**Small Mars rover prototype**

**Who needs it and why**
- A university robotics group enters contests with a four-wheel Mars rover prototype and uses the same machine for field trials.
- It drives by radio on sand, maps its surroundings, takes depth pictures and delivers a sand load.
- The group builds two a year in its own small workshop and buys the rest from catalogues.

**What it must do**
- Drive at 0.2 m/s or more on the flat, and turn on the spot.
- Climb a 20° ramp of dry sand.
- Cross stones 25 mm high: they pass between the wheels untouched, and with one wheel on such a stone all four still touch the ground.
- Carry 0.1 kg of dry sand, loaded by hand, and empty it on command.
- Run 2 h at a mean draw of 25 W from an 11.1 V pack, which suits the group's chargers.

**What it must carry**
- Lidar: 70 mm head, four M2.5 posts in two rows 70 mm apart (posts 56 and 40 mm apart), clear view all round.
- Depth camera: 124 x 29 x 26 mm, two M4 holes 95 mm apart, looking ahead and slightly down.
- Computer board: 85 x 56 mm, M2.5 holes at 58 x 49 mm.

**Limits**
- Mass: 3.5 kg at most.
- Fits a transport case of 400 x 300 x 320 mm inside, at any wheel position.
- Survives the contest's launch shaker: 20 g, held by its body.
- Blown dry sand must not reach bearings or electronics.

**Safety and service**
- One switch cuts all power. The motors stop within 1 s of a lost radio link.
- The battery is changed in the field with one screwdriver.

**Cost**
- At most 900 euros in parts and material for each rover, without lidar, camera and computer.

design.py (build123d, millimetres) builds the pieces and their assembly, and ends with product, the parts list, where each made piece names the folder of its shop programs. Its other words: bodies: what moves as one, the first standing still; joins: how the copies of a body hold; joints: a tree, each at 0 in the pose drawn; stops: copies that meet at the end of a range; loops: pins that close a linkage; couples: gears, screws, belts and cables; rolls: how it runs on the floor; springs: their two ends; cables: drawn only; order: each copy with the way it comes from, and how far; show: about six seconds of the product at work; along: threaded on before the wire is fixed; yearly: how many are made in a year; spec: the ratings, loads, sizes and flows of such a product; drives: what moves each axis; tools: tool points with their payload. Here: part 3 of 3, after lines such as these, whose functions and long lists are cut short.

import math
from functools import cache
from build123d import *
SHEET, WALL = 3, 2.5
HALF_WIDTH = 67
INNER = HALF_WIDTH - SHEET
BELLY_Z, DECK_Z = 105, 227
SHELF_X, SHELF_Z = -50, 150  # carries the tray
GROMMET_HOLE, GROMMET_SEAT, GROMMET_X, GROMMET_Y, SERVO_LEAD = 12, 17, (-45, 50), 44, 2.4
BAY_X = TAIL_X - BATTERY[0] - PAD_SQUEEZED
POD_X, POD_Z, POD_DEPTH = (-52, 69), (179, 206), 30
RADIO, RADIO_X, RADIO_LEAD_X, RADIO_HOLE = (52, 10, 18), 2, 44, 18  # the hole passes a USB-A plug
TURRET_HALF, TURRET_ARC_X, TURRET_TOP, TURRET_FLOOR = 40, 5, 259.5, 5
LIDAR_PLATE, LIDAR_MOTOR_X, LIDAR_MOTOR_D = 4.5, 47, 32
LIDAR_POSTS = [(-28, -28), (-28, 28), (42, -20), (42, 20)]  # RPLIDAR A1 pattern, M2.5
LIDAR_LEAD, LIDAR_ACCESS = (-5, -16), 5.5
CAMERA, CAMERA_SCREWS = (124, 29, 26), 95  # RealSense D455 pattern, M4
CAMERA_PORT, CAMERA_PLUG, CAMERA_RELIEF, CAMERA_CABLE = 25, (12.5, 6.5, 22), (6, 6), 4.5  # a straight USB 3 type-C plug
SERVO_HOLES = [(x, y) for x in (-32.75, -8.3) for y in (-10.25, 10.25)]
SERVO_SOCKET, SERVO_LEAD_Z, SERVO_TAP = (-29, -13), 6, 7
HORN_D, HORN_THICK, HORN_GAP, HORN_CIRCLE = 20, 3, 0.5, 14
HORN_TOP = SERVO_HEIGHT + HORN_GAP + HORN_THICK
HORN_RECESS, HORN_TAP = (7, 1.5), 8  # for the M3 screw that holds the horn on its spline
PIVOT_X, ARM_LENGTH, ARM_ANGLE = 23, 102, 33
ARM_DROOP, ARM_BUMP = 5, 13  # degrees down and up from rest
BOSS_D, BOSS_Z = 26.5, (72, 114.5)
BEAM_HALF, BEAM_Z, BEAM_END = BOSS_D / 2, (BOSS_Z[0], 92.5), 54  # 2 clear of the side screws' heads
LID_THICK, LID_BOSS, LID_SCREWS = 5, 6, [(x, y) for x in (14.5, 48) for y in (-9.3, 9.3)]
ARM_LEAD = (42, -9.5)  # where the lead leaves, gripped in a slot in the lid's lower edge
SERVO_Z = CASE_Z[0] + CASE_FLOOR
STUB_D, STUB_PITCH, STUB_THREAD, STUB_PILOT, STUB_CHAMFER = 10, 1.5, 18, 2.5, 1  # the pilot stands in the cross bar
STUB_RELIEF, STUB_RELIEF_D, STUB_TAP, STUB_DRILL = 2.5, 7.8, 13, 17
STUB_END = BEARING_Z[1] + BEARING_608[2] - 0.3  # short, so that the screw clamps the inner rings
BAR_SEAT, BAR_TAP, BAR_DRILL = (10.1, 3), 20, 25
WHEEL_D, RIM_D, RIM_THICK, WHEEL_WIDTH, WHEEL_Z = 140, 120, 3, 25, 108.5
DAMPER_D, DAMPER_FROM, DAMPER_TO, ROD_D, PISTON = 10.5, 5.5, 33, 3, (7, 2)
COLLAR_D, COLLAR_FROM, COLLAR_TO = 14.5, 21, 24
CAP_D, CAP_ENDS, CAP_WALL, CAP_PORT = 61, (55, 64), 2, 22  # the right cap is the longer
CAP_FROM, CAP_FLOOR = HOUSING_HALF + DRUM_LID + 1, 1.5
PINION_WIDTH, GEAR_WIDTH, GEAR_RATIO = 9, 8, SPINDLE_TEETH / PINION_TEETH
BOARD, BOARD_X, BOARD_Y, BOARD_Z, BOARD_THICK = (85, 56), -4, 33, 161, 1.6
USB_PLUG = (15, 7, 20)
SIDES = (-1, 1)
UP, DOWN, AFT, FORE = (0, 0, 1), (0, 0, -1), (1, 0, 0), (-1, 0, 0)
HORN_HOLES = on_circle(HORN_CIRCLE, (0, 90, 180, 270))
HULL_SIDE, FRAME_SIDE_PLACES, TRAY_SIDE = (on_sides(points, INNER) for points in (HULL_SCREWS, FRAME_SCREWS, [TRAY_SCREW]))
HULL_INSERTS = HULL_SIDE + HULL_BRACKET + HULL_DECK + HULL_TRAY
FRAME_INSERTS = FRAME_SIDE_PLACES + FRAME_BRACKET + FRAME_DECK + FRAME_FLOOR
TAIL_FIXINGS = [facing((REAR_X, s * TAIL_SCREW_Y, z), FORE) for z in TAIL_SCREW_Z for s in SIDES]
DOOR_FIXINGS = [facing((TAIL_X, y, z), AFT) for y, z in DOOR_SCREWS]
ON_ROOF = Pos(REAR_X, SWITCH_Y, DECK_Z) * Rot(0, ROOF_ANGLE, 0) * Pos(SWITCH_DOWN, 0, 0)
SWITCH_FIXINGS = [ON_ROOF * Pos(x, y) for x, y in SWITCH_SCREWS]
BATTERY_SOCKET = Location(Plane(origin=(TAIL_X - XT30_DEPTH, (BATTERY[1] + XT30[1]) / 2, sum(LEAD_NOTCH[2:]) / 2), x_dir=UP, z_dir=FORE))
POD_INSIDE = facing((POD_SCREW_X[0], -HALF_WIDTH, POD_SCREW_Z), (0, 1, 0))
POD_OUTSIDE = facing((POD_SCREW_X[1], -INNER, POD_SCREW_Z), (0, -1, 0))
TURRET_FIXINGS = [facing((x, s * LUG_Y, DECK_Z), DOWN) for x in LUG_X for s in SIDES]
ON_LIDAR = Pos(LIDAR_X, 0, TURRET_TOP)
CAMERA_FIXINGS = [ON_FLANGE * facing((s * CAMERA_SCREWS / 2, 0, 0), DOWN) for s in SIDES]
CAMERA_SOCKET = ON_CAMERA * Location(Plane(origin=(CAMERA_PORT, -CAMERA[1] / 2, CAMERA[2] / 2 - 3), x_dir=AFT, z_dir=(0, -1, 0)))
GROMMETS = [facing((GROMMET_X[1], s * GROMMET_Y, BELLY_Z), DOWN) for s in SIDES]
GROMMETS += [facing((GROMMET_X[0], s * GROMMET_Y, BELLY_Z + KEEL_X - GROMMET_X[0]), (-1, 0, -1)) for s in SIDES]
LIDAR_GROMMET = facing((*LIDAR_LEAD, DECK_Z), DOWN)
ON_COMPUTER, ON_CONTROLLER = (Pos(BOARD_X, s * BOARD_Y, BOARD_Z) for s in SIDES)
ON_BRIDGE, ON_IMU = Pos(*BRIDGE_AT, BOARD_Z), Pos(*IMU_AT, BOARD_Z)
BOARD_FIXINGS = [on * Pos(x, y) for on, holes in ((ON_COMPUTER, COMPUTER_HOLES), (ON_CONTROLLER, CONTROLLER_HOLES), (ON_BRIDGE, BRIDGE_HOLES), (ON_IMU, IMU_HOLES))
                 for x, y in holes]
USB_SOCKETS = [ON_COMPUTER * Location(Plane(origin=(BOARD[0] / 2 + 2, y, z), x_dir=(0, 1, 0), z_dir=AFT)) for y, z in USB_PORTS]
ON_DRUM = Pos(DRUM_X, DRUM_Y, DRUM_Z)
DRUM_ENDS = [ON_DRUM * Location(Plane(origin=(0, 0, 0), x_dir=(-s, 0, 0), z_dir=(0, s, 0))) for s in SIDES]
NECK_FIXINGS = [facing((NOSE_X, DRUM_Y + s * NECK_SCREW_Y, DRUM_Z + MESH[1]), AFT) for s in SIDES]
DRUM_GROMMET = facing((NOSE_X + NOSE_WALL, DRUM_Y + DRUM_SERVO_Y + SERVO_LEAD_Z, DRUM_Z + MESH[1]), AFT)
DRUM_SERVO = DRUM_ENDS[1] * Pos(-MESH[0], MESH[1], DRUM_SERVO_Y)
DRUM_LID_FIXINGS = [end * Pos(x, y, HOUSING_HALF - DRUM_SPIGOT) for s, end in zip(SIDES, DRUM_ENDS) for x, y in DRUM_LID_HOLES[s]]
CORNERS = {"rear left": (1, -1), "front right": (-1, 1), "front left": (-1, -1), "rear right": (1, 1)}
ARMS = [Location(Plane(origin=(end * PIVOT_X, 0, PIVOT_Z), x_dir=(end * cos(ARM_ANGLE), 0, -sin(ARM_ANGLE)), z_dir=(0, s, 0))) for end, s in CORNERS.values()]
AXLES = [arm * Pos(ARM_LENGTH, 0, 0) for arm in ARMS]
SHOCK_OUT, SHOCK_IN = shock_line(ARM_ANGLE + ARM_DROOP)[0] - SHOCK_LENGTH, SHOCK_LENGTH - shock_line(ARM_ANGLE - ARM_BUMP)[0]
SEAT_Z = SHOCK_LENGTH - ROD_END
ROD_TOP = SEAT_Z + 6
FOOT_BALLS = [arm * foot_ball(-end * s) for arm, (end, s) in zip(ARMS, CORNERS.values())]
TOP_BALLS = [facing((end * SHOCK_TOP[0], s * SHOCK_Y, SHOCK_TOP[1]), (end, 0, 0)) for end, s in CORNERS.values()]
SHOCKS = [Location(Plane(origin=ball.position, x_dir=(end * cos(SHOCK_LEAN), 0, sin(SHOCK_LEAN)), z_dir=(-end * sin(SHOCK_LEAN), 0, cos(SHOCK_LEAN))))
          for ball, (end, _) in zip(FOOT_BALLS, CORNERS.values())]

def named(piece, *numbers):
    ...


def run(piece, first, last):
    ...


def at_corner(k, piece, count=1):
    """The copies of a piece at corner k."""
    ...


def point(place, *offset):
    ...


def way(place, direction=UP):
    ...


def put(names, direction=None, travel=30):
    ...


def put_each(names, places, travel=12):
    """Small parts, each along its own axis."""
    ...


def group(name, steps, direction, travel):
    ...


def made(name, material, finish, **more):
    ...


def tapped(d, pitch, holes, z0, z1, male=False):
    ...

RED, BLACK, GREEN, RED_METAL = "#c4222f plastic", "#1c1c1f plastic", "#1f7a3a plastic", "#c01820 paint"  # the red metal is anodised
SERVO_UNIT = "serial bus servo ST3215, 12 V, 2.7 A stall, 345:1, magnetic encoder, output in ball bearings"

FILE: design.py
SHOCK_UNIT = "oil-filled model-car shock absorber, 70 mm, ball ends"
ROD_END_UNIT = "ball rod end M3 with spring seat, for a model-car shock"
LIDAR_UNIT = "lidar RPLIDAR A1, 5 V 2 W, with its motor and belt"
CAMERA_UNIT = "depth camera RealSense D455, USB, 5 V 2.5 W"
COMPUTER_UNIT = "single-board computer Raspberry Pi 5, 5 V 8 W, with its Active Cooler"
SWITCH_UNIT = "rocker switch KCD4, double pole, 16 A"
ARM_NAMES = named("Arm", 1, 2) + named("Mirrored arm", 1, 2)
CENTRE = [(0, 0)]

pieces = {
    **made("Hull", "PETG", RED), **made("Rear frame", "PETG", BLACK), **made("Tray", "PETG", BLACK), **made("Pod", "PETG", BLACK),
    **made("Left side plate", "acrylic", "#0b0b0c plastic"), **made("Right side plate", "acrylic", "#0b0b0c plastic"),
    **made("Deck", "acrylic", "chrome"), **made("Ledge", "acrylic", "chrome"),  # cut from mirror sheet, not plated
    **made("Lower tail", "PETG", RED), **made("Upper tail", "PETG", RED), **made("Switch plate", "PETG", RED),
    **made("Battery door", "acrylic", "clear"), **made("Battery pad", "foam", "black rubber"), **made("Plug seal", "felt", "dark grey felt"),
    **made("Turret", "PETG", RED), **made("Camera cup", "PETG", BLACK),
    **made("Arm", "PETG", RED), **made("Mirrored arm", "PETG", RED), **made("Arm lid", "PETG", RED), **made("Arm cover", "PETG", RED),
    **made("Shock bracket", "PETG", RED), **made("Shock spring", "stainless steel 304", "stainless steel"),
    **made("Wheel", "PETG", BLACK), **made("Wheel hub", "aluminium 6061-T6", "aluminium"), **made("Felt ring", "felt", "dark grey felt"),
    **made("Wheel bush", "brass C360", "brass"), **made("Bearing spacer", "aluminium 6061-T6", "aluminium"),
    **made("Cross bar", "aluminium 6061-T6", "aluminium", threads=[t for s in SIDES for t in tapped(STUB_D, STUB_PITCH, CENTRE, s * (HALF_WIDTH - BAR_SEAT[1]), s * (HALF_WIDTH - BAR_TAP))]),

    **made("Stub axle", "stainless steel 303", "stainless steel", threads=tapped(STUB_D, STUB_PITCH, CENTRE, -STUB_PILOT - STUB_RELIEF, -STUB_THREAD, male=True)
           + tapped(5, 0.8, CENTRE, STUB_END - HALF_WIDTH, STUB_END - HALF_WIDTH - STUB_TAP)),
    **made("Drum housing", "PETG", BLACK), **made("Drum lid", "PETG", BLACK), **made("Drum felt", "felt", "dark grey felt"),
    **made("Drum spindle", "aluminium 6061-T6", "aluminium"), **made("Drum pinion", "brass C360", "brass"),
    **made("Left drum cap", "PETG", BLACK), **made("Right drum cap", "PETG", BLACK), **made("Cap floor", "PETG", BLACK),
    **made("Controller board", "FR4", GREEN),
    "Servo case": {"bought": SERVO_UNIT, "finish": BLACK, "grams": 58, "threads": tapped(2, 0.4, SERVO_HOLES, 0, SERVO_TAP)},  # its screws form their own thread in the case
    "Servo horn": {"bought": SERVO_UNIT, "finish": "aluminium", "grams": 4, "threads": tapped(3, 0.5, HORN_HOLES, HORN_TOP, HORN_TOP - HORN_THICK)
                   + tapped(3, 0.5, CENTRE, HORN_TOP - HORN_RECESS[1], HORN_TOP - HORN_RECESS[1] - HORN_TAP)},
    "Shock body": {"bought": SHOCK_UNIT, "finish": RED_METAL, "material": "aluminium 6061-T6", "grams": 6, "threads": tapped(DAMPER_D, 0.75, CENTRE, DAMPER_FROM + 4, DAMPER_TO, male=True)},
    "Shock collar": {"bought": SHOCK_UNIT, "finish": BLACK, "grams": 1, "threads": tapped(DAMPER_D, 0.75, CENTRE, COLLAR_FROM, DAMPER_TO - 2)},
    "Shock rod": {"bought": SHOCK_UNIT, "finish": "chrome", "material": "hardened shaft steel", "grams": 2.3, "threads": tapped(ROD_D, 0.5, CENTRE, SEAT_Z - 2, ROD_TOP, male=True)},
    "Shock rod end": {"bought": ROD_END_UNIT, "finish": RED_METAL, "material": "aluminium 6061-T6", "grams": 1.8, "threads": tapped(ROD_D, 0.5, CENTRE, SEAT_Z - 1, ROD_TOP)},
    "Shock ball": {"bought": SHOCK_UNIT, "finish": "brass", "material": "brass C360", "grams": 0.7},
    "Rod end ball": {"bought": ROD_END_UNIT, "finish": "brass", "material": "brass C360", "grams": 0.7},
    "Lidar base": {"bought": LIDAR_UNIT, "finish": BLACK, "grams": 62, "threads": tapped(2.5, 0.45, LIDAR_POSTS, DECK_Z + TURRET_FLOOR - TURRET_TOP, DECK_Z + TURRET_FLOOR - TURRET_TOP + 8)},
    "Lidar head": {"bought": LIDAR_UNIT, "finish": "#26262a plastic", "grams": 70},
    "Lidar motor": {"bought": LIDAR_UNIT, "finish": "zinc steel", "grams": 35},
    "Lidar pulley": {"bought": LIDAR_UNIT, "finish": BLACK, "grams": 2},
    "Lidar belt": {"bought": LIDAR_UNIT, "finish": "black rubber", "material": "rubber", "grams": 1},
    "Camera": {"bought": CAMERA_UNIT, "finish": "aluminium", "grams": 109, "threads": tapped(4, 0.7, [(s * CAMERA_SCREWS / 2, 0) for s in SIDES], 0, 5.5)},
    "Camera glass": {"bought": CAMERA_UNIT, "finish": "#08080c plastic", "material": "glass", "grams": 7},
    "Camera plug": {"bought": "USB-C plug of the camera's lead", "finish": BLACK, "grams": 4},
    "Computer": {"bought": COMPUTER_UNIT, "finish": GREEN, "grams": 28},
    "Computer sockets": {"bought": COMPUTER_UNIT, "finish": "zinc steel", "grams": 18},
    "Computer heat sink": {"bought": COMPUTER_UNIT, "finish": "aluminium", "material": "aluminium 6063-T6", "grams": 25},
    "USB plug": {"bought": "USB-A plug of a lead", "finish": BLACK, "grams": 6},
    "Lidar bridge": {"bought": "USB to UART module CP2102, 5 V 0.1 W", "finish": "#1f3f8a plastic", "grams": 4},
    "Inertial sensor": {"bought": "six-axis inertial sensor module MPU-6050, 3.3 V 0.02 W", "finish": "#1f3f8a plastic", "grams": 3},
    "Radio": {"bought": "USB wireless adapter with lead, 5 V 1 W", "finish": BLACK, "grams": 14},
    "Battery": {"bought": "lithium-ion battery pack 3S2P 11.1 V 5600 mAh, with protection board, thermistor and XT30 socket", "finish": "#2f78d0 plastic", "grams": 290},
    "Battery plug": {"bought": "XT30 plug of the supply lead, 15 A", "finish": "#c8c8c0 plastic", "grams": 1},
    "Switch case": {"bought": SWITCH_UNIT, "finish": BLACK, "material": "PA6", "grams": 13},
    "Switch rocker": {"bought": SWITCH_UNIT, "finish": "#e0202a plastic", "grams": 3},
    "Grommet": {"bought": "slit strain-relief grommet for a 12 mm hole", "finish": "black rubber", "material": "rubber", "grams": 0.6},  # it grips its lead; no slit is drawn
    "Hatch tape": {"bought": "cloth duct tape", "finish": "#a4a6ac plastic", "material": "fabric", "grams": 1},
    "Wide washer": {"bought": "wide washer ISO 7093 M5", "finish": "zinc steel", "material": "mild steel S235", "grams": 1.5},
    **{name: {"bought": size, **({"finish": "stainless steel"} if size.startswith("ISO") else {})} for size, names in {
        "BEARING 608": ["Pivot inner ring", "Pivot outer ring"], "BEARING 6802": ["Drum inner ring", "Drum outer ring"],  # both sizes sealed, 2RS
        "ISO4762 M5x110": ["Tie bolt"], "ISO7040 M5": ["Tie nut"], "ISO4762 M5x12": ["Pivot screw"], "ISO7089 M3": ["Deck washer"], "ISO7089 M5": ["Washer"],
        "ISO4762 M3x6": ["Tray screw"], "ISO4762 M3x8": ["Side screw", "Deck screw", "Turret screw"], "ISO7380 M3x8": ["Front pod screw"], "ISO2338 3x12": ["Dowel"],
        "ISO4762 M3x12": ["Neck screw", "Bracket screw", "Rear pod screw", "Shock screw", "Pinion screw"],
        "ISO4762 M3x16": ["Tail screw", "Wheel screw"], "ISO4762 M2x20": ["Lid screw"],
        "ISO7045 M2x5": ["Switch screw", "Drum lid screw"], "ISO7045 M2x8": ["Servo screw", "Drum servo screw"], "ISO7045 M2x10": ["Cover screw"],
        "ISO7045 M2.5x6": ["Board screw"], "ISO7045 M2.5x8": ["Lidar screw"], "ISO7045 M3x6": ["Floor screw", "Door screw", "Horn screw"], "ISO7045 M4x10": ["Camera screw"],
        "INSERT M2x3": ["Switch insert", "Lid insert", "Drum lid insert"], "INSERT M2.5x4": ["Board insert"],
        "INSERT M3x4": ["Hull insert", "Frame insert", "Tray insert", "Tail insert", "Door insert", "Pod insert", "Turret insert", "Shock insert", "Neck insert", "Cap insert"],
    }.items() for name in names},
}

# Each entry: the piece, its inserts and their places
INSERTS = {
    "Hull-1": (run("Hull insert", 1, 12), HULL_INSERTS),
    "Rear frame-1": (run("Frame insert", 1, 13), FRAME_INSERTS + [POD_OUTSIDE]),
    "Tray-1": (named("Tray insert", 1, 2) + run("Board insert", 1, 12), TRAY_SIDE + BOARD_FIXINGS),
    "Lower tail-1": (run("Tail insert", 1, 4) + named("Door insert", 1, 2), TAIL_FIXINGS[:4] + DOOR_FIXINGS[:2]),
    "Upper tail-1": (run("Tail insert", 5, 8) + named("Door insert", 3, 4) + named("Switch insert", 1, 2), TAIL_FIXINGS[4:] + DOOR_FIXINGS[2:] + SWITCH_FIXINGS),
    "Pod-1": (["Pod insert-1"], [POD_INSIDE]),
    "Turret-1": (run("Turret insert", 1, 4), TURRET_FIXINGS),
    "Drum housing-1": (named("Neck insert", 1, 2) + run("Drum lid insert", 1, 6), NECK_FIXINGS + DRUM_LID_FIXINGS),
    "Left drum cap-1": (["Cap insert-1"], DRUM_ENDS[:1]),
    "Right drum cap-1": (["Cap insert-2"], DRUM_ENDS[1:]),
    **{ARM_NAMES[k]: (named("Shock insert", k + 1), [FOOT_BALLS[k]]) for k in range(4)},
    **{f"Shock bracket-{k + 1}": (named("Shock insert", k + 5), [TOP_BALLS[k]]) for k in range(4)},
    **{f"Arm lid-{k + 1}": (at_corner(k, "Lid insert", 4), [ARMS[k]] * 4) for k in range(4)},
}


def with_inserts(piece):
    return [put([piece])] + put_each(*INSERTS[piece], 6)


def fit(piece, direction, travel=30):
    """Sets a piece's inserts, then puts it on."""
    return group(piece.lower(), with_inserts(piece), direction, travel)


LEFT, RIGHT = (0, -1, 0), (0, 1, 0)
bodies = {
    "frame": ["Hull-1"],
    "lidar head": ["Lidar head-1"], "lidar pulley": ["Lidar pulley-1"],
    "drum": ["Drum spindle-1", "Left drum cap-1", "Right drum cap-1", "Tie bolt-1", "Tie nut-1", "Wide washer-5", "Washer-5"] + [f"{piece}-{n}" for piece in ("Cap floor", "Cap insert", "Drum inner ring") for n in (1, 2)],
    "drum pinion": ["Servo horn-5", "Horn screw-5", "Drum pinion-1"] + run("Pinion screw", 1, 4),
}
joints = [
    {"name": "lidar", "type": "hinge", "on": "frame", "moves": "lidar head", "at": point(ON_LIDAR), "axis": UP},
    {"name": "lidar motor", "type": "hinge", "on": "frame", "moves": "lidar pulley", "at": point(ON_LIDAR, LIDAR_MOTOR_X, 0, 0), "axis": UP},
    {"name": "drum", "type": "hinge", "on": "frame", "moves": "drum", "at": point(ON_DRUM), "axis": RIGHT},
    {"name": "drum servo", "type": "hinge", "on": "frame", "moves": "drum pinion", "at": point(DRUM_SERVO), "axis": RIGHT},
]
SERVO_RATING = {"rated": 0.98, "peak": 2.9, "speed": 270}
MESH_EFFICIENCY = 0.95
DRUM_RATING = {key: round(value / GEAR_RATIO if key == "speed" else value * GEAR_RATIO * MESH_EFFICIENCY, 2) for key, value in SERVO_RATING.items()}
drives = [{"joint": "lidar", "by": ["Lidar motor-1", "Lidar pulley-1"], "rated": 0.004, "peak": 0.015, "speed": 1980},
          # The teeth bear a stalled servo: 240 N, or 160 MPa in their roots
          {"joint": "drum", "by": ["Servo case-5", "Servo horn-5"], **DRUM_RATING}]
# Stub axles, and the pivot, shock, horn, wheel and pinion screws, get a threadlocker that is safe on plastics; it isn't listed as a join
joins = [[insert, piece, "press"] for piece, (inserts, _) in INSERTS.items() for insert in inserts]  # knurled and set with heat
joins += [["Ledge-1", "Hull-1", "glue"], ["Battery pad-1", "Lower tail-1", "glue"], ["Hatch tape-1", "Drum housing-1", "glue"], ["Switch case-1", "Switch plate-1", "snap"],
          ["Cap floor-1", "Left drum cap-1", "glue"], ["Cap floor-2", "Right drum cap-1", "glue"]]
joins += [[grommet, "Hull-1", "snap"] for grommet in run("Grommet", 1, 5)] + [["Grommet-6", "Turret-1", "snap"], ["Plug seal-1", "Hull-1", "glue"]]
joins += [[dowel, "Turret-1", "press"] for dowel in named("Dowel", 1, 2)] + [[f"Drum felt-{n}", f"Drum lid-{n}", "glue"] for n in (1, 2)]
joins += [["Computer heat sink-1", "Computer-1", "glue"]]  # a sticky thermal pad, and two push pins that aren't drawn
# Plugs are held by their sprung contacts, and pull out by hand
joins += [["Camera plug-1", "Camera-1", "press"], ["Battery plug-1", "Battery-1", "press"]] + [[plug, "Computer sockets-1", "press"] for plug in run("USB plug", 1, 3)]
# Every outer ring is a light press that only centres it: its shoulder, and the shaft's on the far side, keep it in
joins += [[f"Drum outer ring-{n}", f"Drum lid-{n}", "press"] for n in (1, 2)]
loops, stops, springs, cables, corner_steps, wheel_steps = [], [], [], [], [], []


def cable(d, finish, *through):
    cables.append({"d": d, "finish": finish, "through": [list(p) if isinstance(p[0], str) else ["frame", list(p)] for p in through]})


# Rails: battery 11.1 V (12.6 V full, 62 Wh) through its XT30 plug, the 10 A fuse and the rocker switch to the controller board.
#   Motor rail 11.1 V, 4.5 A rated, cut by the board's transistor on a stop command or 0.5 s without a link:
#     four wheel servos (J3 to J6) and the drum servo (J7), each with its own driver and encoder, by a three-core lead
#     and a 3 A plug, behind a slow 3 A fuse of its own (F2 to F6; a stalled servo takes 2.7 A). There are no brakes.
#     With all five jammed it takes 13.5 A, for the 2 s until the servos cut out; plugs, copper and the main fuse bear that.
#   5.1 V, 5 A from the board's converter to the computer, by a 10 A plug (J8, with the serial link) and 0.75 mm2 cores to two header pins a pole.
#     The computer and its fan take 8 W on average and 12 W (2.4 A) at most; its USB sockets, set to 1.6 A, feed the camera (0.7 A at most),
#     the radio (0.2 A) and the lidar's bridge, which feeds the lidar (0.7 A as it starts): 4.1 A with the next rail, and 4.8 V or more at the header.
#   3.3 V, 0.1 A for the microcontroller and the inertial sensor (J9).
# The battery's and the switch's leads are single cores; every other lead has several in one sheath, and only some plugs are drawn
BUS_PLUGS = [(10, -22), (-2, -22), (-14, -22), (22, -22), (-26, -22)]  # on the controller board, by servo
BATTERY_PLUG, SWITCH_PLUG, COMPUTER_PLUG, SENSOR_PLUG = (37, 8), (37, -8), (-36, 12), (-36, -8)
PLUG_TOP = BOARD_THICK + 6
RISER_X, RISER_Y = 72, (-2, 9, -6, 5)  # where each wheel servo's lead rises behind the tray

for k, (corner, (end, s)) in enumerate(CORNERS.items()):
    arm, out, n = ARMS[k], (0, s, 0), k + 1
    hand, shock = -end * s, SHOCKS[k]
    bodies[f"{corner} arm"] = ([ARM_NAMES[k]] + [f"{piece}-{n}" for piece in ("Arm lid", "Arm cover", "Servo case", "Felt ring", "Shock ball", "Shock screw", "Shock insert")]
                               + at_corner(k, "Pivot outer ring", 2) + [c for piece in ("Lid screw", "Lid insert") for c in at_corner(k, piece, 4)]
                               + [c for piece in ("Servo screw", "Cover screw") for c in at_corner(k, piece, 2)])
    bodies[f"{corner} wheel"] = [f"{piece}-{n}" for piece in ("Wheel", "Wheel hub", "Servo horn", "Horn screw")] + at_corner(k, "Wheel screw", 4) + at_corner(k, "Wheel bush", 4)
    bodies[f"{corner} damper"] = [f"Shock body-{n}", f"Shock collar-{n}", f"Shock spring-{n}"]
    bodies[f"{corner} rod"] = [f"Shock rod-{n}", f"Shock rod end-{n}"]
    joints += [
        {"name": f"{corner} arm", "type": "hinge", "on": "frame", "moves": f"{corner} arm", "at": point(arm, 0, 0, sum(BOSS_Z) / 2), "axis": [0, -end, 0], "range": [-ARM_DROOP, ARM_BUMP],
         "holds_by": [f"Shock spring-{n}", f"Shock rod end-{n}"], "lifted": True},  # it droops when the ground falls away under its wheel
        {"name": f"{corner} wheel", "type": "hinge", "on": f"{corner} arm", "moves": f"{corner} wheel", "at": point(AXLES[k], 0, 0, WHEEL_Z + WHEEL_WIDTH / 2), "axis": LEFT},
        {"name": f"{corner} shock eye", "type": "hinge", "on": f"{corner} arm", "moves": f"{corner} damper", "at": point(shock), "axis": RIGHT},  # a ball
        {"name": f"{corner} shock", "type": "slide", "on": f"{corner} damper", "moves": f"{corner} rod", "at": point(shock, 0, 0, DAMPER_TO), "axis": way(shock), "range": [-SHOCK_IN, SHOCK_OUT]},
    ]
    loops.append({"between": [f"{corner} rod", "frame"], "at": point(TOP_BALLS[k]), "axis": RIGHT})  # a ball that swings in one plane
    stops += [{"joint": f"{corner} arm", "at": angle, "between": [f"Shock rod-{n}", f"Shock body-{n}"]} for angle in (-ARM_DROOP, ARM_BUMP)]
    springs.append({"copy": f"Shock spring-{n}", "from": [f"{corner} damper", point(shock, 0, 0, COLLAR_TO)], "to": [f"{corner} rod", point(shock, 0, 0, SEAT_Z)]})
    drives.append({"joint": f"{corner} wheel", "by": [f"Servo case-{n}", f"Servo horn-{n}"], **SERVO_RATING})
    joins += [[ring, ARM_NAMES[k], "press"] for ring in at_corner(k, "Pivot outer ring", 2)] + [[f"Felt ring-{n}", ARM_NAMES[k], "glue"]]
    joins += [[bush, f"Wheel-{n}", "press"] for bush in at_corner(k, "Wheel bush", 4)]

    # The outer bearing goes home on its shoulder; the inner one follows under a flat mandrel, until it meets the spacer
    inner, outer = (named("Pivot inner ring", 2 * k + i) + named("Pivot outer ring", 2 * k + i) for i in (1, 2))
    corner_steps += group(f"{corner} leg", with_inserts(ARM_NAMES[k]) + [
        put([f"Servo case-{n}", f"Servo horn-{n}"], way(arm, AFT), 55), put(at_corner(k, "Servo screw", 2), (0, -s, 0), 10), put([f"Horn screw-{n}"], out, 12),
        put(outer, out, 15), put([f"Bearing spacer-{n}"], (0, -s, 0), 40), put(inner, (0, -s, 0), 15),
        *fit(f"Arm lid-{n}", (0, -s, 0), 15), put(at_corner(k, "Lid screw", 4), out, 25), put([f"Felt ring-{n}"], out, 5),
        put([f"Arm cover-{n}"], way(arm, AFT), 40), put(at_corner(k, "Cover screw", 2), (0, -s, 0), 12)], out, 50)
    corner_steps += [put([f"Wide washer-{n}"], out, 10), put([f"Washer-{n}"], out, 10), put([f"Pivot screw-{n}"], out, 20)]
    corner_steps += group(f"{corner} shock", [
        put([f"{piece}-{n}" for piece in ("Shock body", "Shock collar", "Shock rod", "Shock ball")]),
        put([f"Shock spring-{n}"], way(shock), 50), put([f"Shock rod end-{n}", f"Rod end ball-{n}"], way(shock), 15)], out, 40)
    corner_steps += put_each(named("Shock screw", n, n + 4), [FOOT_BALLS[k], TOP_BALLS[k]], 14)
    wheel_steps += [put([f"Wheel hub-{n}"], out, 12), *group(f"{corner} wheel", [put([f"Wheel-{n}"]), put(at_corner(k, "Wheel bush", 4), out, 25)], out, 10),
                    put(at_corner(k, "Wheel screw", 4), out, 35)]

    on_arm = lambda x, y, z: [f"{corner} arm", point(arm, x, hand * y, z)]
    grommet, plug, y = GROMMETS[(end < 0) * 2 + (s > 0)], point(ON_CONTROLLER, *BUS_PLUGS[k], PLUG_TOP), RISER_Y[k]
    slack = [(52, s * 56, 90), (50.3, s * 46.5, 94.5)] if end > 0 else [(-56, s * 56, 93), (-57, s * 47, 100.5), point(grommet, 0, 0, 9)]
    inside = [(50, s * 39, 125), (55, s * 27, 132), (66, y + s * 5, 137)] if end > 0 else [(-35.5, s * 41, 134), (-25, s * 35, 141), (0, s * 26, 142), (23, s * 18, 142), (58, y, 141), (68, y, 144.5)]
    over = 192 + 0.3 * (ON_CONTROLLER.position.X + BUS_PLUGS[3][0] - plug[0])
    cable(SERVO_LEAD, "black rubber", on_arm(ARM_LENGTH + SERVO_SOCKET[1], 0, SERVO_Z + SERVO_LEAD_Z), on_arm(75, 0, SERVO_Z + SERVO_LEAD_Z), on_arm(66, 0.5, 75.5), on_arm(58, 2, 80.5),
          on_arm(51, 1.5, 85.5), on_arm(44, -3, 86.5), on_arm(ARM_LEAD[0], -8, 82.5), on_arm(*ARM_LEAD, BEAM_Z[0] + LID_THICK), on_arm(*ARM_LEAD, BEAM_Z[0] + 2), on_arm(ARM_LEAD[0] + 0.3, ARM_LEAD[1] - 2, 66), *slack,
          *[point(grommet, 0, 0, z) for z in (2, -1.5, -5, -10)], *inside, (RISER_X, y, SHELF_Z + 4), (RISER_X, y, over - 14), (RISER_X - 4, y, over - 4), (RISER_X - 14, y, over),
          (plug[0] + 12, plug[1], over), (plug[0] + 3.5, plug[1], over - 3.5), (*plug[:2], over - 12), plug)

drum_plug, usb = point(ON_CONTROLLER, *BUS_PLUGS[4], PLUG_TOP), [point(socket, 0, 0, USB_PLUG[2]) for socket in USB_SOCKETS]
cable(SERVO_LEAD, "black rubber", point(DRUM_SERVO, SERVO_SOCKET[1], 0, SERVO_LEAD_Z), *[point(DRUM_GROMMET, 0, 0, z) for z in (-10, -5, -1, 2)], (-56, -24, 167), (-52, -15, 178), (-45, -3, 188), (-35, 8, 188),
      (*drum_plug[:2], 179), drum_plug)
for y, finish in ((-2.5, "red plastic"), (2.5, "black rubber")):
    plug, lead = point(ON_CONTROLLER, BATTERY_PLUG[0], BATTERY_PLUG[1] + y, PLUG_TOP + 3), point(BATTERY_SOCKET, y, 0, 7)
    # The loop lets the pack come right out of its bay before it is unplugged
    cable(2, finish, lead, (BAY_X, *lead[1:]), (70, lead[1] + y, 187 + y), (64, 34 + y, 204), (50, plug[1], 218), (plug[0] + 2, plug[1], 206), (*plug[:2], 185), plug)
    plug, blade = point(ON_CONTROLLER, SWITCH_PLUG[0], SWITCH_PLUG[1] + y, PLUG_TOP + 3), point(ON_ROOF, -5, 2 * y, WALL - 25)
    cable(2, "red plastic", blade, (blade[0] - 5, blade[1], blade[2] - 5), (67, blade[1] + 3, 186), (52 + y, blade[1] + 20, 185), (39, plug[1] - 7, 185), (*plug[:2], 179), plug)
plug, header = point(ON_CONTROLLER, *COMPUTER_PLUG, PLUG_TOP), point(ON_COMPUTER, -30, 24.5, BOARD_THICK + 8.5)
cable(4, "black rubber", plug, (*plug[:2], 183), (-40, 39, 197), (-38, 19, 203), (-35, -3, 197), (*header[:2], 184), header)
plug, header = point(ON_CONTROLLER, *SENSOR_PLUG, PLUG_TOP), point(ON_IMU, -4, 7, BOARD_THICK + 6)
cable(2.4, "black rubber", header, (*header[:2], 176), (43, 23, 188), (24, 32, 190), (-26, 27, 188), (*plug[:2], 178), plug)
# The camera's and the lidar's leads each lie in a loop, long enough to set the top down beside the rover and unplug it there
camera_lead = point(CAMERA_SOCKET, 0, 0, CAMERA_PLUG[2] + CAMERA_RELIEF[1])
cable(CAMERA_CABLE, "black rubber", camera_lead, (-66.3, camera_lead[1], 196.2), (-56, camera_lead[1], 192.3), (-34, -30, 192), (-6, -48, 192), (20, -40, 195), (22, -14, 200), (-2, -3, 206), (-26, -14, 209),
      (-26, -40, 209), (0, -52, 208), (34, -42, 206), (60, -33, 204.5), (71.1, -32, 200.1), (75.5, -32, 189.5), (71.1, -32, 178.9), usb[2])
radio_lead = (RADIO_X + RADIO[0] / 2, -HALF_WIDTH - RADIO[1] / 2, sum(POD_Z) / 2)
cable(3, "black rubber", radio_lead, (RADIO_LEAD_X - 8, radio_lead[1] + 0.5, radio_lead[2]), (RADIO_LEAD_X + 1, -INNER, radio_lead[2]), (53, -52, 190), (67, -48, 185), (75, -42, 176), (usb[0][0] + 10, usb[0][1] - 2.5, usb[0][2] + 2), usb[0])
bridge_in, bridge_out = point(ON_BRIDGE, -5, 0, BOARD_THICK + 6), point(ON_BRIDGE, 5.5, 0, BOARD_THICK + 3)
cable(2.4, "black rubber", (*LIDAR_LEAD, TURRET_TOP - 12.6), *[point(LIDAR_GROMMET, 0, 0, z) for z in (-5, -1, 2)], (-6.5, -12, 217.5), (-14, 2, 216), (-34, 20, 216), (-36, 44, 216), (-14, 54, 215), (4, 40, 214), (-4, 22, 212),
      (-22, 28, 210), (-18, 48, 208), (8, 53, 206), (34, 46, 200), (47, 40, 188), (*bridge_in[:2], 177), bridge_in)
cable(3, "black rubber", bridge_out, (bridge_out[0], bridge_out[1] - 1, 173), (61, 28, 179), (68, 19, 178), (76.5, 11, 175), (77.5, 0, 172), (76.5, -9, 169), (usb[1][0] + 10, usb[1][1] + 1, usb[1][2] + 0.5), usb[1])

drum_steps = with_inserts("Drum housing-1") + [
    *group("drum servo", [put(["Servo case-5", "Servo horn-5"]), put(["Horn screw-5"], RIGHT, 10), put(["Drum pinion-1"], RIGHT, 10), put(run("Pinion screw", 1, 4), RIGHT, 18)], AFT, 60),
    put(run("Drum servo screw", 1, 4), LEFT, 14), put(["Drum spindle-1"], RIGHT, 100)]
for n, out in ((1, LEFT), (2, RIGHT)):
    drum_steps += group(f"drum lid {n}", [put([f"Drum lid-{n}"]), put([f"Drum inner ring-{n}", f"Drum outer ring-{n}"], [-v for v in out], 8)], out, 20)
    drum_steps += [put(at_corner(n - 1, "Drum lid screw", 3), out, 10), put([f"Drum felt-{n}"], out, 12)]
for n, cap, out in ((1, "Left drum cap-1", LEFT), (2, "Right drum cap-1", RIGHT)):
    drum_steps += group(f"canister {n}", with_inserts(cap) + [put([f"Cap floor-{n}"], [-v for v in out], 8)], out, 30)
drum_steps += [put(["Tie nut-1"], RIGHT, 20), put(["Wide washer-5"], LEFT, 5), put(["Washer-5"], LEFT, 5), put(["Tie bolt-1"], LEFT, 125), put(["Hatch tape-1"], (-0.5, 0, 0.87), 20)]

order = with_inserts("Hull-1") + [
    *group("drum", drum_steps, FORE, 40), put(named("Neck screw", 1, 2), AFT, 14), put(["Grommet-5"], AFT, 8), put(["Plug seal-1"], UP, 5),
    put(named("Cross bar", 1, 2), UP, 115),
    *group("tail", with_inserts("Rear frame-1") + [
        *group("tail halves", with_inserts("Lower tail-1") + fit("Upper tail-1", UP), AFT, 30), put(run("Tail screw", 1, 8), FORE, 20),
        put(["Switch plate-1"], way(ON_ROOF), 10), put(named("Switch screw", 1, 2), way(ON_ROOF), 8), put(["Switch case-1", "Switch rocker-1"], way(ON_ROOF), 30)], UP, 125),
    put(named("Floor screw", 1, 2), DOWN, 10),
    *group("left side", [put(["Left side plate-1"]), *group("pod", with_inserts("Pod-1") + [put(["Radio-1"], RIGHT, 15)], LEFT, 20), put(["Front pod screw-1"], RIGHT, 10)], LEFT, 30),
    put(named("Side screw", 1, 3, 5, 7), LEFT, 10), put(["Rear pod screw-1"], LEFT, 40), put(["Right side plate-1"], RIGHT), put(named("Side screw", 2, 4, 6, 8), RIGHT, 10),
    put(named("Stub axle", 1, 3), LEFT, 20), put(named("Stub axle", 2, 4), RIGHT, 20), put(["Ledge-1"], LEFT, 140),  # a spanner on the cross bar holds against each stub
    *[step for k, (_, s) in enumerate(CORNERS.values()) for step in fit(f"Shock bracket-{k + 1}", (0, s, 0))],
    put(named("Bracket screw", 1, 3, 5, 7), LEFT, 25), put(named("Bracket screw", 2, 4, 6, 8), RIGHT, 25),
    *corner_steps,
    # The body is still open and empty: each servo's plug passes the bare hole, its lead is laid aft and up, and a slit grommet closes round it
    *put_each(run("Grommet", 1, 4), GROMMETS, 8),
    *group("electronics", with_inserts("Tray-1") + [
        put(["Computer-1", "Computer sockets-1", "Computer heat sink-1"], UP), put(["Controller board-1", "Lidar bridge-1", "Inertial sensor-1"], UP), put(run("Board screw", 1, 12), UP, 10)], UP, 80),
    put(named("Tray screw", 1, 2), UP, 10), put(["Side screw-9"], LEFT, 10), put(["Side screw-10"], RIGHT, 10),
    # The camera's lead is passed out through the hood, small plug first
    *[{"put": plugs, "path": [[9, 0, 0], [0, 0, 25], [-10, 0, 0], [0, 0, 45]]} for plugs in (named("USB plug", 1, 2), ["USB plug-3"])],
    *group("top", with_inserts("Turret-1") + [
        put(named("Dowel", 1, 2), DOWN, 8), put([f"Lidar {part}-1" for part in ("base", "motor", "pulley", "head", "belt")], UP, 40), put(run("Lidar screw", 1, 4), DOWN, 12),
        put(["Grommet-6"], DOWN, 8), put(["Deck-1"], DOWN, 12), put(run("Turret screw", 1, 4), DOWN, 10)], UP, 40),
    put(run("Deck washer", 1, 4), UP, 5), put(run("Deck screw", 1, 4), UP, 10),
    *group("camera", [put(["Camera-1", "Camera glass-1"]), put(["Camera cup-1"], LEFT, 30), put(["Camera cup-2"], RIGHT, 30), put(["Camera plug-1"], way(CAMERA_SOCKET), 10)], way(CAMERA_SOCKET, DOWN), 45),
    put(named("Camera screw", 1, 2), way(CAMERA_FIXINGS[0]), 12),
    put(["Battery pad-1"], AFT, 45), *group("battery", [put(["Battery-1"]), put(["Battery plug-1"], FORE, 10)], AFT, 45), put(["Battery door-1"], AFT, 10), put(run("Door screw", 1, 4), AFT, 10),
    *wheel_steps,
]

product = {
    "name": "Four-wheel Mars rover prototype",
    "yearly": 2,
    "pieces": pieces, "bodies": bodies, "joins": joins, "joints": joints, "loops": loops, "stops": stops, "springs": springs, "drives": drives, "cables": cables, "order": order,
    "couples": [{"follows": "lidar motor", "drive": "lidar", "between": ["Lidar pulley-1", "Lidar head-1"], "belt": "Lidar belt-1"},
                {"follows": "drum servo", "drive": "drum", "ratio": -GEAR_RATIO, "between": ["Drum pinion-1", "Drum spindle-1"]}],
    "rolls": {"along": FORE, "wheels": [[f"{corner} wheel", f"Wheel-{k + 1}"] for k, corner in enumerate(CORNERS)]},
    "tools": [{"on": cap, "at": point(place, 0, 0, (CAP_FROM + end) / 2), "payload_kg": kg}  # dry sand, loaded by hand: 0.1 kg in all
              for cap, place, end, kg in zip(("Left drum cap-1", "Right drum cap-1"), DRUM_ENDS, CAP_ENDS, (0.035, 0.065))],
    "spec": {"grams": 3100, "volts": 11.1, "watts": 25, "run_hours": 2},
    "show": [
        {"move": {"drum": -90, "lidar": 360}, "seconds": 0.5},
        {"move": {"roll": 250, "lidar": 1440}, "seconds": 1.6, "steady": True},
        {"move": {"front left arm": 12, "front right arm": 12, "lidar": 1980}, "seconds": 0.8},
        {"move": {"front left arm": 0, "front right arm": 0, "rear left arm": 12, "rear right arm": 12, "lidar": 2520}, "seconds": 0.8},
        {"move": {"rear left arm": 0, "rear right arm": 0, "drum": 90, "lidar": 3240}, "seconds": 1.1},
        {"move": {"roll": 0, "drum": 0, "lidar": 4320}, "seconds": 1.6, "steady": True},
    ],
}
